Contractors who mow road banks, dykes and solar parks need a radio-controlled slope mower, so that nobody has to walk or ride where a machine can roll over. They buy it from dealers in grounds-care machinery and carry it on a small trailer. It works in rain, dust and wet grass among hidden stones, and passes under the lower edges of solar tables. The operator stands well away, so the machine must stop and hold its place by itself when the radio fails. Daily checks must need no lifting gear.

The maker is a medium-sized machinery builder. It has its own cutting, forming, machining, welding and painting shops, and regular suppliers of castings, forgings, mouldings, rubber goods, hydraulics, engines, electrical drives and electronics.

| Need | Target or limit |
|---|---|
| Yearly volume | 300 |
| Working slope, any direction | 45° |
| Length × width × height | at most 1,250 × 1,350 × 750 mm |
| Mass | at most 430 kg |
| Cutting width | at least 580 mm |
| Cutting height, blade level | 40 to 100 mm, set by radio |
| Travel speed | at least 3 km/h |
| Peak torque at the blade | 32 N m |
| Blade tip speed | at most 96.5 m/s |
| Stop command or lost radio | blade at rest within 3 s; machine holds on 45° |
| Thrown stones | held back all round |
| Battery voltage, if one is used | 48 V nominal |

# The design

### What 45° asks for

I allow 385 kg. Straight up the bank, gravity pulls back with 385 × 9.81 × sin 45° = 2,670 N. Across the bank, the same force pushes sideways, and the lower track may carry nearly everything. At 45° the grip must equal the load on the ground, so the tread has to bite.

A 650 mm cutting circle at 2,800 rpm gives a tip speed of 293 rad/s × 0.325 m = 95 m/s. That is close to the limit. At 32 N m the blade takes 9.4 kW.

### Choosing the layout

| Choice | Alternative | Why it loses |
|---|---|---|
| Petrol engine for the blade, generator and 48 V battery for travel | Battery only | One hour at 9.4 kW needs 9.4 kWh. At 10.5 kg for 0.96 kWh that is 103 kg; engine and generator weigh 45 kg |
| | Hydrostatic travel | The engine must supply each climb at the moment the grass is thickest; a battery bridges it |
| Two rubber tracks | Four wheels | The tracks lay 2 × 835 × 150 mm on the bank, several times what four small tyres do |
| Sprocket high, track triangular | Sprocket at ground level | Its axis would lie 120 mm up, and the 144 mm reducer would hang 48 mm above the ground |
| Deck on a parallelogram | Deck hinged at one end | A 90 mm lift over 632 mm would tilt the blade by 8° |
| Engine rides on the deck | Engine on the frame | The blade drive would have to follow 90 mm of lift |

### Tracks that climb and hold

The sprocket has ten teeth for 60 mm links, so its pitch radius is 95.5 mm. The climb needs 2,670 × 0.0955 / 2 = 128 N m a side. A 2 kW motor on a 30:1 worm reducer gives 6.4 × 30 × 0.79 = 150 N m, and 300 N m at peak. One track alone can therefore hold the machine in a turn (255 N m). At 94 rpm it travels 3.4 km/h. So efficient a worm can run backwards, so each motor has a spring-applied brake.

The sprocket is overhung, so its 25 mm shaft runs in two 6205 bearings of its own and floats in the reducer. At peak torque the keyed section sees 300,000 / 2,786 = 108 MPa in torsion, before bending. This calls for 42CrMo4. Bending and fatigue at the keyways are still to be worked out.

Each track runs on a 170 mm front idler, two 84 mm rollers and a 110 mm rear idler. An M16 jack screw pushes the front idler's fork forward; a lock nut and a clamp screw hold it.

The idlers stand 835 mm apart. At 763 mm, on tracks two links shorter, the mower would tip backward at an estimated 52°, only 3° past the tilt trip, which is too little for a jolt or an uphill start. With the rear idlers 72 mm further back, the centre of gravity lies an estimated 279 mm up and 424 mm ahead of their axles. As 424 / 279 = 1.52, it tips at 57°. On 45° it stands an uphill start of 9.81 × cos 45° × (1.52 − 1) = 3.6 m/s², where the shorter tracks would stand 1.9. The front idlers' axles lie 835 − 424 = 411 mm ahead of the centre of gravity. As 411 / 279 = 1.47, it tips forward at 56°, and on 45° it stands a downhill stop of 9.81 × cos 45° × (1.47 − 1) = 3.3 m/s².

Longer tracks are harder to turn. On 45° they resist with about 2,670 × 0.835 / 4 = 557 N m, so the outer sprocket needs 128 + 557 × 0.0955 / 1.006 = 181 N m, well under its peak.

A folded mount joins each track unit to the frame. On a side slope, the lower track's forces leave 2.67 kN × (182 − 53) mm = 344 N m where it rests on the track beam, or 128 MPa in 400 × 6.35 mm. I use S355 there; the weld's fatigue is yet to be calculated.

### A blade that may hit stones

Two knives swing on hardened sleeves, so they fold back from a stone. Each weighs about 0.36 kg at a radius of 0.26 m, and pulls with 0.36 × 0.26 × 293² = 8 kN. A pilot in the carrier takes that pull, not the screw.

An electromagnetic clutch lets the engine start and charge with the blade at rest. Its spring brake needs an estimated 0.11 kg m² × 293 / 12 N m = 2.7 s.

The skirt reaches 10 mm below the knives, except at the front mouth. A rubber flap and 38 chain strands guard the mouth, and a second flap closes the rear down to 15 mm above the ground.

### Lifting engine and deck together

Four 150 mm arms carry about 90 kg. With the arms nearly level this asks for 90 × 9.81 × 0.15 = 132 N m. Two 2.5 kN actuators on 94 mm of lever give 470 N m at the end of travel. Their screws lock themselves. The blade stays level from 30 to 120 mm.

### Materials and processes at 300 a year

This volume doesn't repay casting patterns or large press tools, so most pieces start as plate, tube or bar.

| Pieces | Material | Process and what it asks |
|---|---|---|
| Side plates, tray, brackets | S235, mostly 6.35 mm | Laser, some folded; structural seats masked from paint |
| Frame beams | S235 square tube, 38.1 × 3 mm | Sawn; front and rear beams drilled in a jig |
| Guard cage | S235 tube, 34.9 × 2.4 mm | Bent, rails coped; radii of 53 mm and more |
| Body panels | DC01, 1.52 mm | Laser, folded or rolled |
| Lamp bezels | DC01, 0.91 mm | Laser blank, embossed in a small die |
| Engine cowl | ASA, 3 mm | Vacuum-formed; 4° of draft |
| Idlers, rollers | C45 | Turned from billet |
| Drive shaft | 42CrMo4 | Turned, milled, bearing seat ground |
| Bearing housing | aluminium 6061-T6 | Turned, bored from both ends |
| Sprocket, knives | 450 HB wear steel | Laser; knives also milled and ground |
| Deck top and skirt | S235 | Laser; skirt rolled |
| Deck rails, blade carrier | S355 | Laser, pivot and pilot holes reamed |
| Flaps | natural rubber, 4 mm | Laser |

Tracks, gearmotors, engine, clutch, generator, actuators, batteries, drivers and tank are bought.

### Power and leads

The charge regulator gives 35 A × 53.6 V = 1.9 kW. A full-speed climb takes 2 × 128 × 9.9 / 0.79 = 3.2 kW at the motor shafts, so the 0.96 kWh battery adds at least 1.3 kW and lasts 40 minutes at most without a descent. Whenever the engine slows, the control board switches the regulator off through its enable input. The battery, charged to nine tenths, then carries such a climb alone for 0.86 / 3.2 = 0.27 h, or 16 minutes at most.

The harness runs inside the side plates, with loops to the moving deck. Each motor has three 16 mm² cores. The stop button's two contacts each stop everything. A tilt sensor stops blade and tracks at 49°, and then allows only creeping back.

### Building and reaching it

Wheels, drives and deck are built on the bench. Starter battery, switchgear, drives and lift shafts go into the welded frame first, then the deck from below, the other electrics and the tank, track units, tracks, cage and panels. For daily checks the hood unlatches at the rear and swings forward 70° on a gas strut, without lifting gear. How to check the knives without any isn't settled. The generator's slide bolts have their heads on top, but under the tank's shelf, so reaching them is to be tested.

### Check against the brief

| Target | Verdict |
|---|---|
| 300 a year | Processes chosen for it; shop hours not yet added up |
| 45° slope | Torque met for the slope alone (128 of 150 N m). Track friction, grip, engine oil supply, centre of gravity and tipping, jolts and highest deck included, to be tested; I estimate tipping at 56° forward, 57° backward and 61° sideways. The engine's tilt limit is to be asked of its maker |
| Size | Met: 1,115 × 1,192 × 680 mm, from hoop to tracks, over axle ends and latches, within 1,250 × 1,350 × 750 mm |
| Mass | Met: 385 kg against 430 |
| Cutting width | Met: 650 mm against 580 |
| Cutting height | Met: 30 to 120 mm against 40 to 100, level |
| Speed | Met: 3.4 km/h against 3 |
| Blade torque | Narrowly missed: the engine peaks at 32 N m, and belt and idling generator take some of it, so a slightly stronger engine is needed. The generator's full output would take at least 2,500 / 293 = 8.5 N m and leave about 23, so the control board unloads it whenever the engine slows; the battery then carries travel alone and drains sooner |
| Tip speed | 95.3 m/s at the governed 2,800 rpm. The limit of 96.5 is reached at 2,835 rpm, so this stays unproven until the governor's overshoot is tested; past 35 rpm, the set speed must come down |
| Stopping and holding | To be tested; blade estimated at 2.7 s, before the radio's delay, so its brake may need more torque. The track brakes' torque, up to 255 / 30 = 8.5 N m at the motor, must be specified |
| Thrown stones | To be tested |
| Voltage | Met: 48 V |
| Rain, dust, wet grass | Open: motors, drivers and contactor need a protection rating |

Two weak spots stay open. Long climbs drain the battery; contractors must still say how long theirs last, as that may ask for a larger generator. The tracks also run outside the cut, so they flatten grass that the next pass must take; whether it cuts that cleanly is to be tested.

design.py (build123d, millimetres) builds the pieces and their assembly, and ends with product, the parts list, where each made piece names the folder of its shop programs. Its other words: bodies: what moves as one, the first standing still; joins: how the copies of a body hold; joints: a tree, each at 0 in the pose drawn; loops: pins that close a linkage; couples: gears, screws, belts and cables; rolls: how it runs on the floor; cables: drawn only; order: each copy with the way it comes from, and how far; show: about six seconds of the product at work; along: threaded on before the wire is fixed; yearly: how many are made in a year; spec: the ratings, loads, sizes and flows of such a product; drives: what moves each axis; tools: tool points with their payload. Part 1 of 4:

FILE: design.py
"""Tracked remote-control slope mower. x across (+x is its left), y to the rear, z up."""
import functools
import itertools
import math

from build123d import *


# ---------------------------------------------------------------- stock
MESH, SKIN, PANEL, THIN, MID, PLATE, THICK, HEAVY, SLAB = 0.91, 1.52, 1.9, 3.04, 4.76, 6.35, 7.94, 12.7, 15.88
RUBBER, FLAP = 3, 4  # a flap is squeezed to 3 by its screws, which clamp through washers
BEAM, BEAM_WALL, BEAM_R = 38.1, 3, 5
TUBE, TUBE_WALL = 34.925, 2.4
CLEAR = {3: 3.4, 4: 4.5, 5: 5.5, 6: 6.6, 8: 9, 10: 11, 12: 13.5, 20: 20.5}
CLINCH_HOLE = {5: 6.4, 6: 8.7}
WASHER = {6: (6.4, 12, 1.6), 8: (8.4, 16, 1.6), 10: (10.5, 20, 2), 12: (13, 24, 2.5), 20: (21, 37, 3)}
FLATS = {6: 10, 8: 13, 10: 16, 11.11: 15.9, 12: 18, 16: 24, 20: 30}

# ---------------------------------------------------------------- frame
SIDE_X = 408
SIDE_OUT = SIDE_X + PLATE
BEAM_Z = 203
BEAM_TOP = BEAM_Z + BEAM / 2
FRONT_Y = -522
NOSE_Y = FRONT_Y + BEAM
BEAM_HALF = 414
REAR_BEAM_Y = 385
SIDE_BOTTOM, SIDE_END, STRIP_END = 150, 440, -145
SIDE_EDGE = [(NOSE_Y, 281), (-350, 356), (-40, 501), (15, 511), (200, 523), (305, 487), (SIDE_END, 385)]
SOCKET_Y, SOCKET_Z, SOCKET_LONG, SOCKET_MITRE = -438, 304, 44, 25
FACET_TIP, FACET_BACK_Y, FACET_NOTCH = (244, -513, 385), -372, (321, 284)
SKIRT_SCREWS = [(-352, 374), (321, 497)]
SKIRT_TAB = (26, 50, 13)
SHELF_Y, SHELF_Z, SHELF_LIP = (165, 290), 483, 17
TRAY_Y, TRAY_BACK, TRAY_HALF, TRAY_LIP = 372, 525, 220, 42
TRAY_TOP = BEAM_TOP + PLATE
BACK_Y = TRAY_BACK + SKIN
BACK_SCREWS_X, BACK_SCREWS_Z = (-180, -60, 60, 180), 200
FLAP_BAR, REAR_FLAP_HALF, REAR_FLAP_HEM, FLAP_SCREWS_X = 30, 425, 15, range(-375, 376, 125)
FLAP_Y, FLAP_SCREW_Z = REAR_BEAM_Y + BEAM - BEAM_R, BEAM_Z - (BEAM + FLAP_BAR) / 2

# ---------------------------------------------------------------- tracks: 150 x 60 x 39
TRACK_X, TRACK_WIDE, TRACK_LINKS = 503, 150, 39
TREAD, CARCASS, CORD = 17, 14, 7
GUIDE_LUG, CORE_BAR, POCKET = (11, 25, 15), (20, 3), (22, 34, 11)
TREAD_BLOCK = [(17, -4), (56, 18), (75, 14), (75, -6), (58, -2), (42, -11), (42, -28), (24, -28), (24, -20), (17, -22)]
SIPES_X, SIPE, MIDDLE_STRIP = range(29, 70, 8), (1.6, 2), (22, 1)
RUN_Z = TREAD + CARCASS
IDLER_D, REAR_IDLER_D, ROLLER_D = 170, 110, 84
IDLER = (-377, RUN_Z + IDLER_D / 2)
REAR_IDLER = (458, RUN_Z + REAR_IDLER_D / 2)  # far enough back that the mower doesn't tip; it suits 39 links of 60 mm
ROLLERS = [(y, RUN_Z + ROLLER_D / 2) for y in (-80, 156)]
SPROCKET, SPROCKET_TEETH, SPROCKET_PITCH_D, TOOTH = (125, 365), 10, 191, (12.5, 8, 12.5)  # tooth: height, half the gap at root and tip in degrees
WHEEL_WIDE, WHEEL_TREAD, WHEEL_WAIST, WHEEL_BORE, WHEEL_PLAY = 96, 20, 42, 32, 0.6
AXLE_D, AXLE_LONG, FORK_AXLE_LONG, AXLE_THREAD = 20, 160, 145, 28.5  # DIN 7990: the plain shank bears in both cheeks
WHEEL_BEARING, DRIVE_BEARING = (25, 32, 47, 12), (25, 33.6, 52, 15)  # 6005 and 6205
CHANNEL_WIDE, CHANNEL_TOP = 134, 179
CHEEK = [(290, CHANNEL_TOP), (490, 130), (490, 47), (-252, 47), (-264, 135), (-170, CHANNEL_TOP)]
TIES = [(-202, 89), (34, 89), (262, 89)]
TIE_D = 22.225
MOUNT_Y, MOUNT_LONG, MOUNT_TOP, MOUNT_REACH = 60, 400, 272, 462
MOUNT_BOLTS, MOUNT_BOLT_Z = (-170, -60, 60, 170), 241
GUIDE, GUIDE_WALL, GUIDE_Y = (63.5, 38.1), 4, (-165, 85)
GUIDE_Z = CHANNEL_TOP + GUIDE[1] / 2
GUIDE_CLAMP_Y, CLAMP_LONG = -140, 16
SLIDER = (53.975, 28.575)
SLIDER_Z = CHANNEL_TOP + GUIDE_WALL + SLIDER[1] / 2
FORK_WIDE, FORK_Y = 117, -200
FORK_CHEEK = [(FORK_Y + 8, 218), (-250, 218), (-345, 160), (-408, 150), (-408, 75), (-350, 62), (-262, 120), (FORK_Y + 8, 130)]
JACK_LONG, JACK_OUT = 70, 30
SLIDER_END = GUIDE_Y[1] + SLAB + JACK_OUT - JACK_LONG

# ---------------------------------------------------------------- track drive
MOTOR_TILT, WORM_OFFSET, REDUCER_WIDE, REDUCER_PCD = 7, 63, 103, 95
REDUCER_PILOT, OUTPUT_LONG = (80, 3), 112  # side face and hollow shaft of a size 63 worm reducer
HOUSING_FLANGE, HOUSING_D, HOUSING_LONG, HOUSING_BORE = (115, 15), 66, 82, 46
DRIVE_X = SIDE_X - HOUSING_FLANGE[1]
BEARINGS_AT, BEARING_FLOAT = (10, 57), 0.3
SEAL, SEAL_SEAT = (35, 55, 8), 8.5  # DIN 3760
SHAFT_X, SHAFT_COLLAR = (305, 528), (31, 4)
HUB_X, HUB_LONG, HUB_D, HUB_FLANGE_D, SPROCKET_PCD = 478, 52, 40, 90, 68
KEY, KEY_LONG, KEY_X, KEY_DEPTH = (8, 7), 45, (350, 503), 4  # DIN 6885 A
END_WASHER = (11.5, 40, 6)

# ---------------------------------------------------------------- deck and lift, drawn at mid height
CUT_D, CUT_Z, CUT_RANGE = 650, 75, (30, 120)
DECK_Y, DECK_Z, DECK_D, DECK_SKIRT_D = -10, 145, 696, 686
DECK_TOP = DECK_Z + MID
SKIRT_LOW, SKIRT_HIGH, SKIRT_MOUTH = 65, 100, 35
CUP = (171.45, 40, 3.175)
LIFT_Y, LIFT_Z = (-287, 345), 302
LIFT_TUBE, LIFT_HALF, BUSH_SEAT = (31.75, 23.8), 402, (25, 34)
ARM, ARM_DROP, LEVER = 150, 55, 100
ARM_REACH = math.sqrt(ARM**2 - ARM_DROP**2)
HANGERS = [(y - ARM_REACH, LIFT_Z - ARM_DROP) for y in LIFT_Y]
LINK_X, LINK_PLAY = 216, 0.5
CRANK_X = LINK_X + PLATE + LINK_PLAY
SLEEVE_D, SLEEVE_PLAY, SLEEVE_FLANGE, SLEEVE_FILLET = 18, 0.2, (30, 3), 0.5
SLEEVE_LONG = PLATE + 2 * LINK_PLAY
PIN_D, PIN_FLANGE, PIN_PCD, PIN_LONG = 20, (56, 6), 39, 46
BUSH_FLANGE, BUSH_LONG = (38, 5), 30
ACTUATOR_X, ACTUATOR_Y, EYE_WIDE, BOSS_D, BOSS_BEHIND = 372, 6, 24, 28.575, 27
CLEVIS_X = [ACTUATOR_X + way * ((EYE_WIDE + PLATE) / 2 + LINK_PLAY) for way in (-1, 1)]
CLEVIS_PIN, CLEVIS_HEAD, CLEVIS_GROOVE, CLIP = (12, 43), (20, 4), 38.2, (9, 18.5, 1.1)  # DIN 6799 groove
ACTUATOR_Z = LIFT_Z + LEVER
HAT_HALF, HAT_FOOT, HAT_Y, HAT_HIGH = 165, 208, (-165, 315), 65
HAT_BOLT_X, HAT_BOLTS_Y = 190, (-130, 25, 175)
ENGINE_Z = DECK_TOP + HAT_HIGH
ENGINE_PCD = 254
CRANK_D, CRANK_KEY, CRANK_SHOULDER, CRANK_LONG = 25.4, 6.35, 11, 80  # SAE 1 inch crankshaft end, 7/16-20 UNF
GENERATOR_OFFSET, GENERATOR_PCD, GENERATOR_SHAFT, GENERATOR_HIGH = 229, 120, 19, 120
GENERATOR_Z = ENGINE_Z + MID
SLIDE, SLIDE_SLOTS, SLIDE_TRAVEL = (212, 150), (180, 86), (-22, 12)  # forward to fit the belt, back to take up its stretch
DRAW_X, DRAW_Y, DRAW_HIGH, DRAW_LUG = 124, (52, 76), 12, 24
PULLEY_D, PULLEY_LONG, SMALL_PULLEY_LONG = (130.5, 85.5), 24, 32
PULLEY_TOP = ENGINE_Z - CRANK_SHOULDER
BELT_Z = GENERATOR_Z - CRANK_SHOULDER - SMALL_PULLEY_LONG / 2
BELT, BELT_GROOVE = (12.7, 6.2, 10), 14  # SPA section, ISO 4183 and 4184
MUFFLER, OUTLET = (-130, -185, 25), (-130, -205)
EXHAUST, EXHAUST_LONG, EXHAUST_SCREWS, EXHAUST_PORT, EXHAUST_HOLE = (25.4, 1.5), 119, 44, (12, 13), 32
BLADE_PIVOT, BLADE_WIDE, BLADE_EDGE, BLADE_BEVEL, BLADE_EYE = 205, 60, 72, 30, 52
KNIFE_BORE, KNIFE_RECESS, KNIFE_PILOT, KNIFE_WASHER = 25, (35, 4), 18, (13, 35, 5)
CARRIER_Z = CUT_Z + THICK + LINK_PLAY
CARRIER_TOP = CARRIER_Z + THICK
CLUTCH_TOP = PULLEY_TOP - PULLEY_LONG
CLUTCH_PILOT, CLUTCH_PCD, CLUTCH_RECESS = (60, 5), 90, (46, 14)
PEG, PEG_Y = (12.7, 44), 74

# ---------------------------------------------------------------- cage
HOOP_Y, HOOP_Z, HOOP_LEAN, HOOP_HALF, HOOP_R = -553, 421, 13, 181, 70
FOOT_X, FOOT_Y, FOOT_Z, ELBOW_R = 284, -440, 250, 53
FOOT_PLATE, FOOT_HOLES = (-26, 36, 54), [(25, -16), (25, 16)]
RAIL_LIFT, RAIL_KNEE_X, RAIL_KNEE_R, RAIL_R = 5, 316, 240, 70
RAIL_BACK_X, RAIL_TOP_Y, RAIL_BACK_Y = 205, 362, 487
RAIL_GAP = TUBE / 2 + 4.5
TAB, TAB_HOLE = (38, 30), 25
HINGE, HINGE_X, HINGE_HOLE, KNUCKLE = (-518, 454), 87.5, 8.5, (22, 36)
GRILLE_HOLE, GRILLE_PITCH, GRILLE_BOTTOM = 8.5, 12, 225

# ---------------------------------------------------------------- body panels
KNEE, FALL, KNEE_R = (385, -212, 522), 9, 500
BROW_PITCH, ROOF_PITCH, CREST_PITCH, TAIL_PITCH = 23.2, 3.8, -16, -49
CREST_Y, CREST_R, SHOULDER_END, TAIL_START, TAIL_Y, TAIL_X = 272, 250, 385, 350, 395, 229
SHOULDER_SCREWS_Y = (-408, -84, 196)
TAIL_SCREWS = [(263, 368), (338, 368)]
LAMP_FOLD, LAMP_ANGLE, SHOULDER_TIP = ((SIDE_X + SKIN, -343), (236, -527)), 56, (188, -519)
LAMP_FACE = [(54, 112), (255, 23), (257, 0)]
LAMP_SCREWS = [(30, 11), (196, 11), (177, 48), (59, 68)]
BEZEL_RIM, BEZEL_HIGH, BEZEL_SLOTS, BEZEL_SLOT = 7.5, 7, 13, 4.5
BEZEL_BOSS = [(38, 13), (190, 13), (170, 44), (64, 63)]
VENT_FIRST, VENT_PITCH, VENT_WIDE, VENT_GROWTH = ((385, -108), (337, -147)), 93, 41, 14
FRONT_VENTS = [[(386, -263), (391, -301), (306, -362), (293, -351), (318, -297), (368, -265)], [(383, -163), (386, -207), (331, -240), (334, -186)]]
SIDE_VENT = [(-326, 379), (-52, 507), (-130, 505), (-200, 490), (-308, 446)]
VENT_HOLE, VENT_MESH = 7, 10.5
HOOD_KNEE, HOOD_PITCH, HOOD_ENDS = (0, -238, 553), (24.2, 4), (-531, 330)
HOOD_OPENING = [(70, -418), (160, -250), (176, -60), (150, 300)]
COLLAR = [(84, -436), (186, -256), (194, -60)]
COLLAR_BORE, COLLAR_BAND = 140, 78
COWL_AT, COWL_TILT, COWL_WALL, COWL_EDGE, COWL_DRAFT = (0, -15, 664), 2, 3, 8, 4
COWL_CROWN = [(165, 0), (209, -24), (384, -143)]
COWL_NOSE = ((52, -384), (80, -369))
COWL_BELT = [(74, -384, -145), (178, -110, -26), (207, 9, -75), (180, 340, -63)]
COWL_TOP_SIDE, COWL_TOP_BACK = (165, -40, 0), 251
COWL_ARCH = [(-370, -163.5), (-137, -50), (-54, -95)]
INTAKE_Y, INTAKE_D, INTAKE_OPEN = -8, 286, 262
FILLER, FILLER_HOLE = (105, 190), 74
COWL_TABS_Y, COWL_TAB = (25, 292), (36, 17, 10)
LATCH_X, LATCH_PIVOT, KEEPER_AT, KEEPER_PITCH = 146, (-22, 13), 44, 28
HOOD_OPEN, STRUT_FOOT, STRUT_HEAD = 70, (-478, 252), (-452, 428)
STRUT_SCREW = (8, 20)
RIB_LINE, RIB_HIGH, CROSS_RIB_Y = [(76, -522), (226, HOOD_KNEE[1]), (206, 110)], 22, STRUT_HEAD[0] + 11
LATCH_PEG, LATCH_EYE, LATCH_PULL = (7, 11.5), 12, 0.3

# ---------------------------------------------------------------- chain curtain
CHAINS, CHAIN_PITCH, CHAIN_LINKS = 38, 19.3, 6
LINK = (3.5, 31, 15.5)
ROD_D, ROD_Y, ROD_Z = 6.35, -541, 196
CURTAIN_HALF, CURTAIN_HIGH, FLAP_BOTTOM = 376, 36, 95
CURTAIN_SCREWS, CURTAIN_SCREW_Z = (-351, -223, -74, 74, 223, 351), 209
CURTAIN_TABS = [-372, *(5 * CHAIN_PITCH * k for k in range(-3, 4)), 372]
RIVET_NUT, RIVET_FLANGE, FLAP_WASHER = (9, 14), (13, 1.4), (6.4, 17, 3)
CURTAIN_Y = FRONT_Y - RUBBER - THIN

# ---------------------------------------------------------------- electrics
BATTERY, BATTERY_Y, PAD, PAD_SQUEEZE = (296, 130, 165), 442, (30, 100, 8), 0.8
STRAP_Y, STRAP_WIDE, STRAP_FOOT = 434, 104, 176
STRAP_TOP = TRAY_TOP + BATTERY[2] + PAD[2] - PAD_SQUEEZE + THIN
STRAP_SCREWS = [(x, STRAP_Y + y) for x in (-167, 167) for y in (-38, 38)]
STARTER_BATTERY, STARTER_AT, STARTER_FOOT = (112, 62, 90), (312, 408), 80
BOX, BOX_FOOT, BOX_SCREWS = (186, 96, 50), 110, (103, 32)
BOARD, STANDOFF, PLUG_Y = (170, 80, 1.6), 8, -26
BOARD_HOLES = [(-81, -36), (-81, 36), (81, -36), (81, 36), (33, -10)]
ENTRY_CABLES = {"contactor": 9, "right driver": 5, "right lamp": 5, "right actuator": 6, "left actuator": 6, "supply": 8, "clutch": 5, "engine": 7,
                "pump": 4, "key switch": 6, "stop button": 6, "left lamp": 5, "left driver": 5, "receiver": 4}
ENTRY_PITCH, ENTRY_Z = 11.5, 36
GRIP_X, GRIP_PITCH, GRIP_HIGH = 279, 14, 9
GASKET, LID_GAP = (178, 100, 2.5), 1.6
HARNESS_X, HARNESS_Z = 252, (428, 442, 456)
DRIVER_AT, DRIVER_HOLES = (-110, 318), (190, 60)
MODULE_X, MODULE_HOLES = 325, (116, 60)
REGULATOR, REGULATOR_X, REGULATOR_HOLES = (150, 110, 55), -310, (170, 80)
TANK_HALF, TANK_SCREWS, SUMP, DRAIN = 142, (312, 60), (120, 56, 40), (128, 205)
PUMP, PUMP_X, PUMP_HOLES = (50, 50, 46), 190, 72
CONTACTOR_AT, FUSE_AT, BOARD_FUSE_AT, PRECHARGE_AT, SWITCHGEAR_HOLES = (-352, 402), (-272, 412), (268, 470), (-268, 470), 66
FUSE_HOLES, RECEIVER_X, RECEIVER_HOLES = 36, 130, 70
CONTACTOR, FUSE, DRIVER, MODULE, RECEIVER = (46, 50, 62), (22, 60, 24), (170, 80, 48), (96, 80, 50), (30, 54, 22)
BATTERY_STUDS, STARTER_STUDS = [(-125, 54), (125, 54)], [(-40, 15), (40, 15)]
COVER_FITTINGS = {"stop": (0, 22.5), "switch": (-95, 22.5), "antenna": (95, 6.6)}
COVER_FITTINGS_Y, COVER_TAB_Y = 415, 425


# ---------------------------------------------------------------- geometry
def tan(degrees):
    return math.tan(math.radians(degrees))


def polar(r, degrees):
    return r * math.cos(math.radians(degrees)), r * math.sin(math.radians(degrees))


def bolt_circle(pcd, count=4, start=45):
    return [polar(pcd / 2, start + 360 * k / count) for k in range(count)]


def grid(a, b):
    return [(x, y) for x in (-a / 2, a / 2) for y in (-b / 2, b / 2)]


def x_is(x, facing=1):
    return Plane((x, 0, 0), z_dir=(facing, 0, 0))


def y_is(y, facing=1):
    return Plane((0, y, 0), z_dir=(0, facing, 0))


def z_is(z, facing=1):
    return Plane((0, 0, z), z_dir=(0, 0, facing))


def sloping(point, pitch, fall=0):
    """A face that rises to the rear by pitch and falls to the outside by fall."""
    return Plane(point, (1, 0, -tan(fall)), (tan(fall), -tan(pitch), 1))


def upright(a, b):
    """The upright face from a to b in plan; it looks to the right of that way."""
    return Plane((a[0], a[1], 0), (b[0] - a[0], b[1] - a[1], 0), (b[1] - a[1], a[0] - b[0], 0))


def through(a, b, c):
    a, b, c = Vector(a), Vector(b), Vector(c)
    return Plane(a, b - a, (b - a).cross(c - a))


def meet(p, q, r):
    """The corner of three faces."""
    a, b, c = p.z_dir, q.z_dir, r.z_dir
    return (b.cross(c) * a.dot(p.origin) + c.cross(a) * b.dot(q.origin) + a.cross(b) * c.dot(r.origin)) / a.dot(b.cross(c))


def on(plane, x, y):
    return meet(plane, x_is(x), y_is(y))


def seen_from(plane, points):
    return [(v.X, v.Y) for v in (plane.to_local_coords(Vector(p)) for p in points)]


def rim(plane, points):
    """The faces that bound a panel along a line of points."""
    points = [Vector(p) for p in points]
    return [Plane(a, z_dir=(b - a).cross(plane.z_dir)) for a, b in zip(points, points[1:])]


def rounded(points, radii=0, close=True):
    """A line through points, its corners rounded by one radius or by one each."""
    points = [Vector(p) for p in points]
    radii = radii if isinstance(radii, (list, tuple)) else [radii] * len(points)
    corners = []
    for k, (p, r) in enumerate(zip(points, radii)):
        if not r or not close and k in (0, len(points) - 1):
            corners.append((p,))
            continue
        a, b = (points[k - 1] - p).normalized(), (points[(k + 1) % len(points)] - p).normalized()
        half = math.radians(a.get_angle(b)) / 2
        corners.append((p + a * r / math.tan(half), p + (a + b).normalized() * (r / math.sin(half) - r), p + b * r / math.tan(half)))
    edges = []
    for k, corner in enumerate(corners):
        if len(corner) == 3:
            edges.append(Edge.make_three_point_arc(*corner))
        if close or k < len(corners) - 1:
            edges.append(Edge.make_line(corner[-1], corners[(k + 1) % len(corners)][0]))
    return Wire(edges)


def outline(points, radii=0):
    return Face(rounded(points, radii))


def both_halves(points):
    return [*points, *((-x, y) for x, y in reversed(points))]


def depth_in(points, p):
    """How far p lies inside a convex outline."""
    sides = list(zip(points, [*points[1:], points[0]]))
    turn = math.copysign(1, sum(a[0] * b[1] - b[0] * a[1] for a, b in sides))
    return min(turn * ((b[0] - a[0]) * (p[1] - a[1]) - (b[1] - a[1]) * (p[0] - a[0])) / math.dist(a, b) for a, b in sides)


def perforation(points, pitch, margin, stagger=True):
    """Hole centres of a perforated field that lie margin inside a convex outline."""
    rise = pitch * math.sin(math.radians(60)) if stagger else pitch
    span = lambda k, step: range(math.floor(min(p[k] for p in points) / step) - 1, math.ceil(max(p[k] for p in points) / step) + 1)
    spots = [((i + stagger * (j % 2) / 2) * pitch, j * rise) for j in span(1, rise) for i in span(0, pitch)]
    return [p for p in spots if depth_in(points, p) >= margin]


def wrap_angles(circles):
    """Where a band round circles (centre, radius; anticlockwise) leaves each for the next."""
    pairs = zip(circles, [*circles[1:], circles[0]])
    return [math.degrees(math.atan2(b[1] - a[1], b[0] - a[0]) - math.acos((r - s) / math.dist(a, b))) for (a, r), (b, s) in pairs]


def band(circles, grow=0):
    """The taut line round circles."""
    angles, edges = wrap_angles(circles), []
    spot = lambda k, angle: Vector(circles[k][0]) + Vector(polar(circles[k][1] + grow, angle))
    for k, leave in enumerate(angles):
        arrive = angles[k - 1]
        edges.append(Edge.make_three_point_arc(spot(k, arrive), spot(k, arrive + (leave - arrive) % 360 / 2), spot(k, leave)))
        edges.append(Edge.make_line(spot(k, leave), spot((k + 1) % len(circles), leave)))
    return Wire(edges)


def folded(t, radii, *faces):
    """Folded sheet. A face is its outer plane and the planes round it; two faces that bound each other meet in a bend of that inner radius."""
    corners = lambda plane, bounds: [meet(plane, a, b) for a, b in zip([bounds[-1], *bounds], bounds)]
    middles = [sum(corners(*face), Vector()) / len(face[1]) for face in faces]
    flats = [list(bounds) for _, bounds in faces]
    place = lambda i, j: next((k for k, bound in enumerate(faces[i][1]) if bound is faces[j][0]), None)
    pairs = [(i, j) for j in range(len(faces)) for i in range(j) if place(i, j) is not None]
    bends, solids = [], []
    for (i, j), r in zip(pairs, radii if isinstance(radii, tuple) else itertools.repeat(radii)):
        p, q = faces[i][0], faces[j][0]
        way = p.z_dir.cross(q.z_dir).normalized()
        lift = -r - t if (middles[j] - p.origin).dot(p.z_dir) < 0 else r
        axis = Axis(meet(p.offset(lift), q.offset(lift), Plane((0, 0, 0), z_dir=way)), way)
        for a, b in ((i, j), (j, i)):
            flats[a][place(a, b)] = Plane(axis.position, z_dir=way.cross(faces[a][0].z_dir))
        bends.append((i, j, r, lift, axis))
    for (plane, _), bounds in zip(faces, flats):
        solids.append(Solid.extrude(outline(corners(plane, bounds)), plane.z_dir * -t))
    for i, j, r, lift, axis in bends:
        p, q, way = faces[i][0], faces[j][0], axis.direction
        ends = lambda a, b, bounds: sorted((corners(faces[a][0], bounds) * 2)[place(a, b):][:2], key=way.dot)
        near, far = ends(i, j, flats[i]), ends(j, i, flats[j])
        rolled = r > 20 * t
        low, high = (way.dot(near[0]) - 99, way.dot(near[1]) + 99) if rolled else (max(way.dot(near[0]), way.dot(far[0])),
                                                                                   min(way.dot(near[1]), way.dot(far[1])))
        section = outline([axis.position + way * s - p.z_dir * (lift + d) for s, d in ((low, 0), (high, 0), (high, t), (low, t))])
        bend = Solid.revolve(section, p.z_dir.get_angle(q.z_dir), axis)
        if rolled:  # the edges flow through a rolled bend
            up = (p.z_dir + q.z_dir).normalized()
            drop = lambda v: v - up * (v - axis.position).dot(up)
            sides = [[drop(v) for v in (a + (a - c) / 9, a, a + (c - a) * 2 / 3, b + (d - b) * 2 / 3, b, b + (b - d) / 9)]
                     for a, c, d, b in zip(near, ends(i, j, faces[i][1]), ends(j, i, faces[j][1]), far)]
            lines = [(s[k], s[k + 1]) for s in sides for k in (0, 4)] + [(sides[0][k], sides[1][k]) for k in (0, 5)]
            plan = Face(Wire([*(Edge.make_bezier(*s[1:5]) for s in sides), *(Edge.make_line(*line) for line in lines)]))
            bend = (bend & Solid.extrude(plan, up * -2 * lift)).solid()
        solids.append(bend)
    return solids[0].fuse(*solids[1:], tol=1e-4).clean().solid()


def profile(t, r, points, y0, y1):
    """A strip from y0 to y1, folded along points (x, z); the metal lies to the right of that way."""
    line = [Vector(x, 0, z) for x, z in points]
    planes = [Plane(a, z_dir=(b - a).cross(Vector(0, 1, 0))) for a, b in zip(line, line[1:])]
    bounds = [Plane(line[0], z_dir=line[1] - line[0]), *planes, Plane(line[-1], z_dir=line[-1] - line[-2])]
    return folded(t, r, *((plane, [bounds[k], y_is(y0), bounds[k + 2], y_is(y1)]) for k, plane in enumerate(planes)))


def holes(d, spots):
    """Round holes, to take from a sketch."""
    return [Face(Wire.make_circle(d / 2, Plane((u, v, 0)))) for u, v in spots]


def bores(d, places, reach=8):
    """Holes square to a wall, to take from a part."""
    return [Solid.make_cylinder(d / 2, 2 * reach, Plane(place).offset(-reach)) for place in places]


def at(point, normal=(0, 0, 1), along=None):
    return (Plane(Vector(point), z_dir=normal) if along is None else Plane(Vector(point), along, normal)).location


def across(x, y, z, facing=1):
    """A place whose axis lies across the machine."""
    return at((x, y, z), (facing, 0, 0), (0, 1, 0))


def pair(*places):
    """The places on the left, then their twins on the right."""
    flip = lambda v: Vector(-v.X, v.Y, v.Z)
    return [*places, *(at(flip(p.origin), flip(p.z_dir), flip(p.x_dir)) for p in map(Plane, places))]


def sides(x, *spots):
    return [Pos(side * x, y, z) for side in (1, -1) for y, z in spots or [(0, 0)]]


def leaning(a, b, lean):
    """A wall through a and b that leans inward by lean."""
    way = (Vector(b) - Vector(a)).normalized()
    out = way.cross(Vector(0, 0, 1)).normalized()
    up = out.cross(way)
    share = math.sin(math.radians(lean)) / up.Z
    return Plane(a, way, out * math.sqrt(1 - share**2) + up * share)


# ---------------------------------------------------------------- the faces of the body
BROW, ROOF = sloping(KNEE, BROW_PITCH, FALL), sloping(KNEE, ROOF_PITCH, FALL)
CREST = sloping(on(ROOF, SIDE_X, CREST_Y), CREST_PITCH, FALL)
TAIL_TOP = CREST.offset(SKIN)
TAIL = sloping(on(TAIL_TOP, SIDE_X, TAIL_Y), TAIL_PITCH, FALL)
TAIL_WALL = upright((SIDE_X + SKIN, SIDE_END + 2.5), (TAIL_X, BACK_Y))
FLANK = x_is(SIDE_X + SKIN)
FOLD = [on(BROW, *p) for p in LAMP_FOLD]
LAMP = Plane(FOLD[0], FOLD[1] - FOLD[0], BROW.z_dir.rotate(Axis((0, 0, 0), FOLD[0] - FOLD[1]), LAMP_ANGLE))
HOOD_FRONT, HOOD_TOP = (sloping(HOOD_KNEE, pitch) for pitch in HOOD_PITCH)
HOOD_BEND = sloping(HOOD_KNEE, sum(HOOD_PITCH) / 2)
HOOP = Plane((0, HOOP_Y, HOOP_Z), (1, 0, 0), (0, -1, -tan(HOOP_LEAN)))
HOOP_FOOT = meet(HOOP, x_is(FOOT_X), z_is(FOOT_Z))
HOOP_HALF_LINE = [Vector(HOOP_HALF, HOOP_Y, HOOP_Z), HOOP_FOOT, Vector(FOOT_X, FOOT_Y - THICK, FOOT_Z)]
HOOP_LINE = [*(Vector(-p.X, p.Y, p.Z) for p in reversed(HOOP_HALF_LINE)), *HOOP_HALF_LINE]
HOOP_RADII = [0, ELBOW_R, HOOP_R, HOOP_R, ELBOW_R, 0]
RAIL_TOP = on(ROOF.offset(RAIL_LIFT), RAIL_BACK_X, RAIL_TOP_Y)
RAIL_LINE = [meet(BROW.offset(RAIL_LIFT), y_is(HOOP_Y), z_is(HOOP_Z)), meet(BROW.offset(RAIL_LIFT), ROOF.offset(RAIL_LIFT), x_is(RAIL_KNEE_X)),
             RAIL_TOP, on(sloping(RAIL_TOP, TAIL_PITCH), RAIL_BACK_X, RAIL_BACK_Y), Vector(RAIL_BACK_X, RAIL_BACK_Y, TRAY_TOP + THICK)]
RAIL_RADII = [0, RAIL_KNEE_R, RAIL_R, RAIL_R, 0]
RAIL_PLAN = [upright(tuple(a), tuple(b)) for a, b in zip(RAIL_LINE, RAIL_LINE[1:3])]
COVER_SLOPE = sloping(RAIL_TOP, TAIL_PITCH).offset(9)
COWL = Pos(COWL_AT) * Rot(COWL_TILT, 0, 0)
COWL_WALLS = [leaning(a, b, COWL_DRAFT) for a, b in zip(COWL_BELT, COWL_BELT[1:])]
COWL_BACK = Plane((0, *COWL_BELT[-1][1:]), (1, 0, 0), (0, -COWL_BELT[-1][2], COWL_BELT[-1][1] - COWL_TOP_BACK))
LATCH = COWL * COWL_BACK.location
LATCH_AXIS = (LATCH * Pos(LATCH_X, -LATCH_PIVOT[0], LATCH_PIVOT[1])).position
LATCH_FOOT = at(LATCH_AXIS - HOOD_TOP.z_dir * HOOD_TOP.to_local_coords(LATCH_AXIS).Z, HOOD_TOP.z_dir, (1, 0, 0))
TRACK_WHEELS = [(IDLER, IDLER_D / 2), (REAR_IDLER, REAR_IDLER_D / 2), (SPROCKET, SPROCKET_PITCH_D / 2 - CORD)]
REDUCER_BOLTS, DRIVE_BOLTS = ([(SPROCKET[0] + u, SPROCKET[1] + v) for u, v in bolt_circle(REDUCER_PCD, start=start - MOTOR_TILT)]
                              for start in (45, 0))


def tab_on(a, b, y, seat, side):
    """The place of a tab whose top lies in seat and whose root touches the tube a-b at y; its origin is the screw."""
    spot = a + (b - a) * ((y - a.Y) / (b.Y - a.Y) if y is not None else 0.5)
    out = (b - a).cross(seat.z_dir).normalized() * side
    height = seat.to_local_coords(spot).Z
    tilt = abs((b - a).normalized().dot(seat.z_dir)) * TAB[1] / 2
    nearest = max(height - tilt, -height - THICK - tilt, 0)
    return at(spot - seat.z_dir * height + out * (math.sqrt((TUBE / 2) ** 2 - nearest**2) + TAB_HOLE), seat.z_dir, out)


def cowl_tab_at(y):
    lip = Plane(COWL * COWL_WALLS[-1].offset(-COWL_WALL - 0.1).location)
    along = lip.z_dir.cross(HOOD_TOP.z_dir).normalized()
    return at(meet(lip, HOOD_TOP.offset(0.35), y_is(y)) + along.cross(lip.z_dir) * COWL_TAB[2], lip.z_dir, along.cross(lip.z_dir))


SHOULDER_TABS = [tab_on(*RAIL_LINE[k:k + 2], y, face.offset(-SKIN - MESH), 1) for k, face, y in zip((0, 1, 1), (BROW, ROOF, ROOF), SHOULDER_SCREWS_Y)]
BUMPER = (16, 5)
REST_TABS = [tab_on(*RAIL_LINE[k:k + 2], y, face.offset(-SKIN - BUMPER[1]), -1)
             for k, face, y in zip((0, 1, 1), (HOOD_FRONT, HOOD_TOP, HOOD_TOP), SHOULDER_SCREWS_Y)]
COVER_TAB = tab_on(*RAIL_LINE[2:4], COVER_TAB_Y, COVER_SLOPE.offset(-SKIN), -1)
GRILLE_TABS = [at(HOOP.from_local_coords((0, -TUBE / 2 - TAB_HOLE, 0)), HOOP.z_dir, -HOOP.y_dir),
               *pair(tab_on(HOOP_HALF_LINE[0], HOOP_FOOT, HOOP_Y + 22, HOOP, 1))]
COWL_TABS = [cowl_tab_at(y) for y in COWL_TABS_Y]
TAIL_TAB = at(meet(TAIL_WALL.offset(-SKIN), x_is(318), z_is(TRAY_TOP + SKIRT_TAB[1] - SKIRT_TAB[2])), TAIL_WALL.z_dir, (0, 0, 1))
VENTS = [*FRONT_VENTS, *([(VENT_FIRST[0][0] - 4, VENT_FIRST[0][1] + k * VENT_PITCH + VENT_WIDE),
                          (VENT_FIRST[0][0], VENT_FIRST[0][1] + k * VENT_PITCH),
                          (VENT_FIRST[1][0] - k * VENT_GROWTH, VENT_FIRST[1][1] + k * VENT_PITCH),
                          (VENT_FIRST[1][0] - k * VENT_GROWTH - 6, VENT_FIRST[1][1] + k * VENT_PITCH + VENT_WIDE)] for k in range(5))]
VENT_FACES = [BROW, sloping(on(ROOF, *KNEE[:2]) - (0, 0, 7), (BROW_PITCH + ROOF_PITCH) / 2 - 1, FALL), ROOF, ROOF, ROOF, ROOF,
              sloping(on(ROOF, SIDE_X, CREST_Y) - (0, 0, 3), -4, FALL)]
VENT_OUTLINES = [(face, seen_from(face, [on(face, *p) for p in vent])) for face, vent in zip(VENT_FACES, VENTS)]


# ================================================================ frame
def make_side_plate():
    with BuildPart() as part:
        with BuildSketch(Plane.YZ):
            add(outline([(NOSE_Y, SIDE_BOTTOM), *SIDE_EDGE, (SIDE_END, SIDE_BOTTOM)], [25, 0, 40, 60, 60, 60, 40, 10, 25]))
            add(holes(HOUSING_D + 0.4, [SPROCKET]) + holes(CLEAR[8], DRIVE_BOLTS), mode=Mode.SUBTRACT)
            add(holes(CAP_HEAD[8][0] + 2, REDUCER_BOLTS), mode=Mode.SUBTRACT)  # room for the heads of the reducer's screws
            add(holes(CLEAR[12], [(MOUNT_Y + y, MOUNT_BOLT_Z) for y in MOUNT_BOLTS]), mode=Mode.SUBTRACT)
            add(holes(PIN_D, [(y, LIFT_Z) for y in LIFT_Y]), mode=Mode.SUBTRACT)
            add(holes(6, [(y + u, LIFT_Z + v) for y in LIFT_Y for u, v in bolt_circle(PIN_PCD, 2, 0)]), mode=Mode.SUBTRACT)
            add(holes(6, [(DRIVER_AT[0] + u, DRIVER_AT[1] + v) for u, v in grid(*DRIVER_HOLES)]), mode=Mode.SUBTRACT)
        extrude(amount=PLATE / 2, both=True)
    return part.part


def make_side_strip():
    with BuildPart() as part:
        with BuildSketch(Plane.YZ):
            add(outline([(NOSE_Y, SIDE_BOTTOM), (NOSE_Y, BEAM_TOP), (STRIP_END, BEAM_TOP), (STRIP_END, SIDE_BOTTOM)], [25, 3, 3, 3]))
        extrude(amount=MID / 2, both=True)
    return part.part


def box_section(w, h, wall, r):
    return Face(rounded([(-w / 2, -h / 2), (w / 2, -h / 2), (w / 2, h / 2), (-w / 2, h / 2)], r),
                [rounded([(x * (w / 2 - wall), y * (h / 2 - wall)) for x, y in ((-1, -1), (1, -1), (1, 1), (-1, 1))], r - wall)])


def make_front_beam():
    with BuildPart() as part:
        with BuildSketch(Plane.YZ):
            add(box_section(BEAM, BEAM, BEAM_WALL, BEAM_R))
        extrude(amount=BEAM_HALF + 1, both=True)
        for side in (1, -1):
            split(bisect_by=Plane((side * BEAM_HALF, BEAM / 2, 0), z_dir=(side, -1, 0)), keep=Keep.BOTTOM)
        add(bores(RIVET_NUT[0], [at((x, -BEAM / 2, CURTAIN_SCREW_Z - BEAM_Z), (0, 1, 0)) for x in CURTAIN_SCREWS]), mode=Mode.SUBTRACT)
    return part.part


def make_beam_cap():
    with BuildPart() as part:
        with BuildSketch():
            RectangleRounded(50, BEAM - 2, 4)
        extrude(amount=PANEL)
    return part.part


def make_side_rail():
    with BuildPart() as part:
        with BuildSketch():
            add(box_section(BEAM, BEAM, BEAM_WALL, BEAM_R))
        extrude(amount=REAR_BEAM_Y - NOSE_Y)
    return part.part


def make_rear_beam():
    with BuildPart() as part:
        with BuildSketch():
            add(box_section(BEAM, BEAM, BEAM_WALL, BEAM_R))
        extrude(amount=SIDE_X, both=True)
        add(bores(BEAM_HOLE, BEAM_HOLES), mode=Mode.SUBTRACT)  # room for the tray's screws
    return part.part


def make_socket():
    with BuildPart() as part:
        with BuildSketch():
            add(box_section(BEAM, BEAM, BEAM_WALL, BEAM_R))
        extrude(amount=2 * SOCKET_LONG, both=True)
        split(bisect_by=sloping((0, 0, 0), SOCKET_MITRE), keep=Keep.BOTTOM)
        split(bisect_by=sloping((0, 0, -SOCKET_LONG), SOCKET_MITRE), keep=Keep.TOP)
    return part.part


def make_left_facet():
    (y0, z0), (y1, z1) = SIDE_EDGE[:2]
    corner, back = Vector(SIDE_X, y0, z0 - 1), Vector(SIDE_X, FACET_BACK_Y, z0 - 1 + (z1 - z0) * (FACET_BACK_Y - y0) / (y1 - y0))
    top, front = through(corner, back, FACET_TIP), upright(FACET_TIP, tuple(corner))
    notch = [meet(front, x_is(x), z_is(z)) for x, z in ((FACET_NOTCH[0] - 17, FACET_NOTCH[1]), FACET_NOTCH, (FACET_NOTCH[0], BEAM_TOP))]
    with BuildPart() as part:
        add(folded(PANEL, PANEL, (top, [front, x_is(SIDE_X), *rim(top, [back, Vector(FACET_TIP) + (back - corner) / 9, FACET_TIP])]),
                   (front, [top, *rim(front, [FACET_TIP, *notch]), z_is(BEAM_TOP), x_is(SIDE_X)])))
    return part.part


def mirrored(shape, plane=Plane.YZ):
    with BuildPart() as part:
        add(shape)
        mirror(about=plane, mode=Mode.REPLACE)
    return part.part


def make_right_facet():
    return mirrored(make_left_facet())


def make_foot_bracket():
    with BuildPart() as part:
        with BuildSketch():
            add(outline([(0, -FOOT_Z + BEAM_TOP), (SIDE_X - FOOT_X, -FOOT_Z + BEAM_TOP), (SIDE_X - FOOT_X, FOOT_Z - BEAM_TOP),
                         (0, FOOT_Z - BEAM_TOP)], [6, 0, 0, 6]))
            add(holes(CLEAR[8], FOOT_HOLES), mode=Mode.SUBTRACT)
        extrude(amount=PLATE)
    return part.part


def make_skirt_tab():
    wide, long, hole = SKIRT_TAB
    with BuildPart() as part:
        with BuildSketch():
            add(outline([(hole, -wide / 2), (hole, wide / 2), (hole - long, wide / 2), (hole - long, -wide / 2)], [6, 6, 0, 0]))
            Circle(3, mode=Mode.SUBTRACT)
        extrude(amount=-PLATE)
    return part.part


SHELF_MID = sum(SHELF_Y) / 2
TANK_HOLES = grid(*TANK_SCREWS)
MODULE_SCREWS = [(x + u, v) for x, spans in ((MODULE_X, MODULE_HOLES), (REGULATOR_X, REGULATOR_HOLES)) for u, v in grid(*spans)]
PUMP_SCREWS = [(PUMP_X, way * PUMP_HOLES / 2) for way in (1, -1)]


def make_shelf():
    """Its lips turn down, so that nothing stands on it."""
    half = (SHELF_Y[1] - SHELF_Y[0]) / 2
    with BuildPart() as part:
        add(profile(THIN, THIN, [(-half, -SHELF_LIP), (-half, 0), (half, 0), (half, -SHELF_LIP)], -SIDE_X, SIDE_X))
        with BuildSketch():
            RectangleRounded(SUMP[1] + 6, SUMP[0] + 6, 6)
            add(holes(CLINCH_HOLE[6], [(v, -u) for u, v in TANK_HOLES + MODULE_SCREWS + PUMP_SCREWS]))
            add(holes(16, [(DRAIN[1] - SHELF_MID, -DRAIN[0])]))
        extrude(amount=-THIN, mode=Mode.SUBTRACT)
    return part.part


REAR_FOOT = at((RAIL_BACK_X, RAIL_BACK_Y, TRAY_TOP), (0, 0, 1), (0, -1, 0))
STARTER_SCREWS = [(STARTER_AT[0] + u, STARTER_AT[1] - 8) for u in (-STARTER_FOOT + 10, STARTER_FOOT - 10)]
SWITCHGEAR_SCREWS = [(x + u, y + v)
                     for (x, y), span, turn in ((CONTACTOR_AT, SWITCHGEAR_HOLES, 0), (FUSE_AT, FUSE_HOLES, 0), (BOARD_FUSE_AT, FUSE_HOLES, 90),
                                                (PRECHARGE_AT, FUSE_HOLES, 90))
                     for u, v in bolt_circle(span, 2, turn)]
TRAY_SCREWS = STRAP_SCREWS + STARTER_SCREWS + SWITCHGEAR_SCREWS
BEAM_HOLE, BEAM_HOLES = 7, [at((y - REAR_BEAM_Y - BEAM / 2, BEAM / 2, x), (0, 1, 0)) for x, y in TRAY_SCREWS if y < REAR_BEAM_Y + BEAM]


def make_tray():
    top, lip = z_is(TRAY_TOP), y_is(TRAY_BACK)
    edge = [meet(top, TAIL_WALL.offset(-SKIN - 0.5), bound) for bound in (x_is(SIDE_X), y_is(TRAY_BACK - 17))]
    left = [(SIDE_X, TRAY_Y, TRAY_TOP), *map(tuple, edge), (TRAY_HALF, TRAY_BACK - 17, TRAY_TOP), (TRAY_HALF, TRAY_BACK, TRAY_TOP)]
    with BuildPart() as part:
        add(folded(PLATE, 9, (top, [lip, *rim(top, [*((-x, y, z) for x, y, z in reversed(left)), *left])]),
                   (lip, [top, x_is(TRAY_HALF), z_is(TRAY_TOP - TRAY_LIP), x_is(-TRAY_HALF)])))
        add(bores(6, [Pos(x, y, TRAY_TOP) for x, y in TRAY_SCREWS]), mode=Mode.SUBTRACT)
        add(bores(CLEAR[8], pair(*(REAR_FOOT * Pos(*p) for p in FOOT_HOLES))), mode=Mode.SUBTRACT)
        add(bores(6, [at((x, TRAY_BACK, BACK_SCREWS_Z), (0, 1, 0)) for x in BACK_SCREWS_X]), mode=Mode.SUBTRACT)
    return part.part


def make_battery_stop():
    with BuildPart() as part:
        with BuildSketch():
            add(outline(both_halves([(40, 0), (40, 18)]), [0, 5, 5, 0]))
        extrude(amount=THIN / 2, both=True)
    return part.part


def make_strut_foot():
    y, z = STRUT_FOOT
    with BuildPart() as part:
        with BuildSketch(Plane.YZ):
            add(outline([(NOSE_Y - 20 - y, BEAM_TOP - z), (12, BEAM_TOP - z), (12, 12), (-12, 12)], [0, 6, 10, 10]))
            Circle(3, mode=Mode.SUBTRACT)
        extrude(amount=HEAVY)
    return part.part


# ================================================================ cage
def tube_along(line, radii, d=TUBE, wall=TUBE_WALL):
    with BuildPart() as part:
        with BuildSketch(Plane(line[0], z_dir=line[1] - line[0])):
            Circle(d / 2)
            Circle(d / 2 - wall, mode=Mode.SUBTRACT)
        sweep(path=rounded(line, radii, close=False))
    return part.part


def make_hoop():
    return tube_along(HOOP_LINE, HOOP_RADII)


COPE_D, COPE_TILT, RAIL_START = 35.5, 3, 10
COPE_WAY = (Vector(1, 0, 0) - HOOP.y_dir * tan(COPE_TILT)).normalized()
RAIL_PATH = [RAIL_LINE[0] + (RAIL_LINE[1] - RAIL_LINE[0]).normalized() * RAIL_START, *RAIL_LINE[1:]]


def make_left_rail():
    with BuildPart() as part:
        add(tube_along(RAIL_PATH, RAIL_RADII))
        add(bores(COPE_D, [at(RAIL_LINE[0], COPE_WAY)], 60), mode=Mode.SUBTRACT)  # coped to the hoop
    return part.part


def make_right_rail():
    return mirrored(make_left_rail())


def make_foot_plate():
    near, far, wide = FOOT_PLATE
    with BuildPart() as part:
        with BuildSketch():
            add(outline([(near, -wide / 2), (far, -wide / 2), (far, wide / 2), (near, wide / 2)], 6))
            add(holes(8, FOOT_HOLES) + holes(10, [(0, 0)]), mode=Mode.SUBTRACT)
        extrude(amount=THICK)
    return part.part


def make_tab():
    long, wide = TAB
    with BuildPart() as part:
        with BuildSketch():
            add(outline([(-TAB_HOLE, -wide / 2), (long - TAB_HOLE, -wide / 2), (long - TAB_HOLE, wide / 2), (-TAB_HOLE, wide / 2)], [0, 8, 8, 0]))
            Circle(4, mode=Mode.SUBTRACT)
        extrude(amount=-THICK)
    return part.part


def make_hinge_lug():
    hoop = (HOOP_Y - HINGE[0], HOOP_Z - HINGE[1])
    with BuildPart() as part:
        with BuildSketch(Plane.YZ):
            add(Face(band([(hoop, 13), ((0, 0), 10.5)])))
            add(holes(TUBE + 0.1, [hoop]) + holes(HINGE_HOLE, [(0, 0)]), mode=Mode.SUBTRACT)
        extrude(amount=PLATE / 2, both=True)
    return part.part


def make_grille():
    foot = HOOP.to_local_coords(HOOP_FOOT)
    run, inset = (foot.X - HOOP_HALF) / -foot.Y, TUBE / 2 + 1.5
    low = HOOP.to_local_coords(meet(HOOP, x_is(0), z_is(GRILLE_BOTTOM))).Y
    edge = both_halves([(HOOP_HALF - v * run - inset * math.hypot(1, run), v) for v in (low, -inset)])
    screws = seen_from(HOOP, [tab.position for tab in GRILLE_TABS])
    field = [p for p in perforation(edge, GRILLE_PITCH, 9, False)
             if min(math.dist(p, s) for s in screws) > 11.5 and math.dist((abs(p[0]), p[1]), edge[1]) > 19]
    with BuildPart() as part:
        with BuildSketch():
            add(outline(edge, [2, HOOP_R - inset, HOOP_R - inset, 2]))
            add(holes(GRILLE_HOLE, field) + holes(CLEAR[8], screws), mode=Mode.SUBTRACT)
        extrude(amount=SKIN)
    return part.part


# ================================================================ shoulders and lamps
def lamp_rim(radius):
    return Face(band([(p, radius) for p in LAMP_SCREWS]))


def inset(points, by):
    """A convex anticlockwise outline, drawn in all round."""
    walls = [upright(a, b).offset(-by) for a, b in zip(points, [*points[1:], points[0]])]
    return [tuple(meet(a, b, Plane.XY))[:2] for a, b in zip([walls[-1], *walls], walls)]

@functools.cache
def make_left_shoulder():
    inner = [plan.offset(RAIL_GAP) for plan in RAIL_PLAN]
    with BuildPart() as part:
        add(folded(SKIN, (KNEE_R, CREST_R, SKIN), (BROW, [ROOF, inner[0], *rim(BROW, [on(BROW, *SHOULDER_TIP), FOLD[1]]), LAMP, FLANK]),
                   (ROOF, [BROW, FLANK, CREST, inner[1]]), (CREST, [ROOF, FLANK, y_is(SHOULDER_END), inner[1]]),
                   (LAMP, [BROW, FLANK, *rim(LAMP, [LAMP.from_local_coords(p) for p in LAMP_FACE])])))
        for face, vent in VENT_OUTLINES:
            with BuildSketch(face):
                add(outline(vent, 6))
            extrude(amount=12, both=True, mode=Mode.SUBTRACT)
        with BuildSketch(LAMP):
            add(outline(inset(BEZEL_BOSS, 4), 4))
            add(holes(CLEAR[5], LAMP_SCREWS))
        extrude(amount=3, both=True, mode=Mode.SUBTRACT)
        add(bores(CLEAR[8], SHOULDER_TABS), mode=Mode.SUBTRACT)
        add(bores(CLINCH_HOLE[6], [at(on(CREST, *p), CREST.z_dir) for p in TAIL_SCREWS]), mode=Mode.SUBTRACT)
    return part.part


def make_right_shoulder():
    return mirrored(make_left_shoulder())


@functools.cache
def make_left_vent_mesh():
    brow, roof, crest = (face.offset(-SKIN) for face in (BROW, ROOF, CREST))
    inner, outer = [plan.offset(RAIL_GAP + 3) for plan in RAIL_PLAN], x_is(SIDE_X - 7)
    with BuildPart() as part:
        add(folded(MESH, (KNEE_R - MESH, CREST_R - MESH),
                   (brow, [roof, inner[0], y_is(SHOULDER_SCREWS_Y[0] - 35), upright(*LAMP_FOLD).offset(30), outer]),
                   (roof, [brow, outer, crest, inner[1]]), (crest, [roof, outer, y_is(TAIL_START - 5), inner[1]])))
        add(bores(VENT_HOLE, [face.location * Pos(*p) for face, vent in VENT_OUTLINES for p in perforation(vent, VENT_MESH, -1)], 14),
            mode=Mode.SUBTRACT)
        add(bores(CLEAR[8], SHOULDER_TABS), mode=Mode.SUBTRACT)
    return part.part


def make_right_vent_mesh():
    return mirrored(make_left_vent_mesh())


def make_skirt():
    under = [face.offset(-SKIN - 0.1) for face in (LAMP, BROW, ROOF, CREST, TAIL)]
    front = Plane(meet(under[0], x_is(SIDE_X + 0.5), z_is(400)), z_dir=(0, LAMP.z_dir.Y, LAMP.z_dir.Z))
    lower = [Plane((0, *a), z_dir=(0, a[1] - b[1], b[0] - a[0])).offset(2) for a, b in zip(SIDE_EDGE, SIDE_EDGE[1:])]
    bounds = [front, *under[1:], y_is(SIDE_END - 0.5), *reversed(lower)]
    corners = [tuple(meet(FLANK, a, b))[1:] for a, b in zip([bounds[-1], *bounds], bounds)]
    with BuildPart() as part:
        with BuildSketch(Plane.YZ):
            add(outline(corners, [0, 3, KNEE_R, CREST_R, 4, 3, 0, 42, 62, 62, 62, 38]))
            add([outline(SIDE_VENT, [3, 1, 60, 60, 10]), *holes(7.5, SKIRT_SCREWS)], mode=Mode.SUBTRACT)
        extrude(amount=SKIN / 2, both=True)
    return part.part


def make_side_mesh():
    edge = [(-335, 370), (-45, 506), (-45, 514), (-131, 512), (-202, 497), (-314, 451)]
    with BuildPart() as part:
        with BuildSketch(Plane.YZ):
            add(outline(edge, 2))
            add(holes(VENT_HOLE, perforation(edge, VENT_MESH, 6.5)), mode=Mode.SUBTRACT)
        extrude(amount=MESH / 2, both=True)
    return part.part


def bezel_form(lift):
    """The bezel's underside (lift 0) or top (lift = its thickness), as a solid that reaches down."""
    lean = 35
    with BuildPart() as part:
        with BuildSketch(Plane.XY.offset(lift)):
            add(outline(inset(BEZEL_BOSS, -25)))
        extrude(amount=-20 - lift)
        for z, draw in ((lift, 0), (lift + BEZEL_HIGH, BEZEL_HIGH * tan(lean))):
            grow = (lift - MESH) * tan(45 - lean / 2) - draw
            with BuildSketch(Plane.XY.offset(z)):
                add(outline(inset(BEZEL_BOSS, -grow), 10 + grow))
        loft(ruled=True)
        fillet(part.edges().group_by(Axis.Z)[-1], 2 + lift)
        fillet([e for e in part.edges().filter_by_position(Axis.Z, lift, lift) if depth_in(BEZEL_BOSS, tuple(e @ 0.5)) > -5], 3.5 - lift)
    return part.part


def bezel_slots():
    """A fan of slots: the two ends of each."""
    top_out, top_in, low_in, low_out = (Vector(p) for p in inset(BEZEL_BOSS, 10))
    shares = [(k + 0.1) / (BEZEL_SLOTS - 0.8) for k in range(BEZEL_SLOTS)]
    return [(top_out + (top_in - top_out) * s, low_out + (low_in - low_out) * s) for s in shares]


@functools.cache
def make_left_bezel():
    with BuildPart() as part:
        add(bezel_form(MESH))
        add(bezel_form(0), mode=Mode.SUBTRACT)
        with BuildSketch(Plane.XY.offset(-1)):
            add(lamp_rim(BEZEL_RIM))
            add(holes(CLEAR[5], LAMP_SCREWS), mode=Mode.SUBTRACT)
            for a, b in bezel_slots():
                SlotCenterPoint((a + b) / 2, a, BEZEL_SLOT, mode=Mode.SUBTRACT)
        extrude(amount=2 * BEZEL_HIGH, mode=Mode.INTERSECT)
    return part.part


def make_right_bezel():
    return mirrored(make_left_bezel(), Plane.XZ)


LAMP_PLUG = (110, 30, -38)


def make_left_lamp():
    with BuildPart() as part:
        with BuildSketch():
            add(lamp_rim(6))
            add(holes(5, LAMP_SCREWS), mode=Mode.SUBTRACT)
        extrude(amount=-8)
        with BuildSketch():
            add(outline(inset(BEZEL_BOSS, 5), 5))
        extrude(amount=-28)
        with Locations(LAMP_PLUG):
            Box(18, 12, 10, align=(Align.CENTER, Align.CENTER, Align.MIN))
        with Locations(*((76 + 19 * k, 28, 0) for k in range(5))):
            Sphere(6.5)
    return part.part


def make_right_lamp():
    return mirrored(make_left_lamp(), Plane.XZ)


def make_left_tail():
    with BuildPart() as part:
        add(folded(SKIN, SKIN, (TAIL_TOP, [TAIL, FLANK, y_is(TAIL_START), x_is(TAIL_X)]), (TAIL, [TAIL_TOP, x_is(TAIL_X), TAIL_WALL, FLANK]),
                   (TAIL_WALL, [TAIL, x_is(TAIL_X), z_is(BEAM_TOP), FLANK])))
        add(bores(CLEAR[6], [at(on(CREST, *p), CREST.z_dir) for p in TAIL_SCREWS]) + bores(7.5, [TAIL_TAB]), mode=Mode.SUBTRACT)
    return part.part


def make_right_tail():
    return mirrored(make_left_tail())


LATCH_SCREWS = pair(*(LATCH_FOOT * Pos(u, 0) for u in (-21, 21)))
FITTINGS = {name: at(on(COVER_SLOPE, x, COVER_FITTINGS_Y), COVER_SLOPE.z_dir, (1, 0, 0)) for name, (x, _) in COVER_FITTINGS.items()}


def make_rear_cover():
    wall, half, low = y_is(BACK_Y), RAIL_BACK_X - RAIL_GAP, TRAY_TOP - TRAY_LIP
    top = on(COVER_SLOPE, 0, BACK_Y).Z
    left = [(half, BACK_Y, top), (half, BACK_Y, top - 6), (TAIL_X - 2, BACK_Y, top - 20), (TAIL_X - 2, BACK_Y, low)]
    with BuildPart() as part:
        add(folded(SKIN, SKIN, (HOOD_TOP, [COVER_SLOPE, x_is(half), y_is(HOOD_ENDS[1] + 4), x_is(-half)]),
                   (COVER_SLOPE, [HOOD_TOP, x_is(-half), wall, x_is(half)]),
                   (wall, [COVER_SLOPE, *rim(wall, [*left, *((-x, y, z) for x, y, z in reversed(left))])])))
        add(bores(CLEAR[8], pair(COVER_TAB)) + bores(7.5, [at((x, BACK_Y, BACK_SCREWS_Z), (0, 1, 0)) for x in BACK_SCREWS_X]), mode=Mode.SUBTRACT)
        add(bores(CLINCH_HOLE[5], LATCH_SCREWS), mode=Mode.SUBTRACT)
        add([bore for name, (_, d) in COVER_FITTINGS.items() for bore in bores(d, [FITTINGS[name]])], mode=Mode.SUBTRACT)
        with BuildSketch(Plane.XZ.offset(-BACK_Y)):
            with Locations((0, 320)):
                with GridLocations(130, 18, 3, 7):
                    SlotOverall(110, 7)
        extrude(amount=4, both=True, mode=Mode.SUBTRACT)
    return part.part


FLAP_SCREWS = [(x, FLAP_SCREW_Z) for x in FLAP_SCREWS_X]


def make_rear_flap():
    """From track to track, and lower than the lowest cut."""
    step, top = SIDE_BOTTOM - 3, FLAP_SCREW_Z + FLAP_BAR / 2 - 1
    with BuildPart() as part:
        with BuildSketch():
            add(outline(both_halves([(REAR_FLAP_HALF, REAR_FLAP_HEM), (REAR_FLAP_HALF, step), (SIDE_X - 2, step), (SIDE_X - 2, top)]), 4))
            add(holes(FLAP_WASHER[1] + 0.5, FLAP_SCREWS), mode=Mode.SUBTRACT)
        extrude(amount=FLAP)
    return part.part


def make_flap_bar():
    with BuildPart() as part:
        with BuildSketch():
            with Locations((0, FLAP_SCREW_Z)):
                Rectangle(2 * SIDE_X, FLAP_BAR)
            add(holes(6, FLAP_SCREWS), mode=Mode.SUBTRACT)
        extrude(amount=PLATE)
    return part.part


def make_flap_strip():
    with BuildPart() as part:
        with BuildSketch():
            with Locations((0, FLAP_SCREW_Z)):
                RectangleRounded(2 * SIDE_X - 8, FLAP_BAR - 2, 4)
            add(holes(CLEAR[6], FLAP_SCREWS), mode=Mode.SUBTRACT)
        extrude(amount=THIN)
    return part.part


# ================================================================ hood and cowl
def hood_plan(points):
    """An outline in plan, as it lies square to the hood's bend."""
    return seen_from(HOOD_BEND, [on(HOOD_FRONT if y < HOOD_KNEE[1] else HOOD_TOP, x, y) for x, y in points])


def make_hood():
    left = [plan.offset(1.5 - RAIL_GAP) for plan in RAIL_PLAN]
    right = [Plane(pair(plane.location)[1]) for plane in left]
    with BuildPart() as part:
        add(folded(SKIN, KNEE_R, (HOOD_FRONT, [HOOD_TOP, left[0], y_is(HOOD_ENDS[0]), right[0]]),
                   (HOOD_TOP, [HOOD_FRONT, right[1], y_is(HOOD_ENDS[1]), left[1]])))
        with BuildSketch(HOOD_BEND):
            add(outline(hood_plan(both_halves(HOOD_OPENING)), 12))
        extrude(amount=130, both=True, mode=Mode.SUBTRACT)
    return part.part


def make_collar():
    front, top = HOOD_FRONT.offset(-SKIN), HOOD_TOP.offset(-SKIN)
    left = [upright(a, b) for a, b in zip(COLLAR, COLLAR[1:])]
    right = [Plane(pair(plane.location)[1]) for plane in left]
    opening, bore = hood_plan(both_halves(HOOD_OPENING)), hood_plan([(0, DECK_Y)])[0]
    back = hood_plan([COLLAR[-1]])[0][1]
    field = [p for p in perforation(opening, GRILLE_PITCH, 4, False)
             if depth_in(opening, p) < COLLAR_BAND and p[1] < back - 9 and math.dist(p, bore) > COLLAR_BORE + 8]
    with BuildPart() as part:
        add(folded(MESH, KNEE_R - MESH, (front, [top, left[0], y_is(COLLAR[0][1]), right[0]]),
                   (top, [front, right[1], y_is(COLLAR[-1][1]), left[1]])))
        add(bores(2 * COLLAR_BORE, [HOOD_BEND.location * Pos(*bore)], 80), mode=Mode.SUBTRACT)
        add(bores(GRILLE_HOLE, [HOOD_BEND.location * Pos(*p) for p in field], 60), mode=Mode.SUBTRACT)
    return part.part
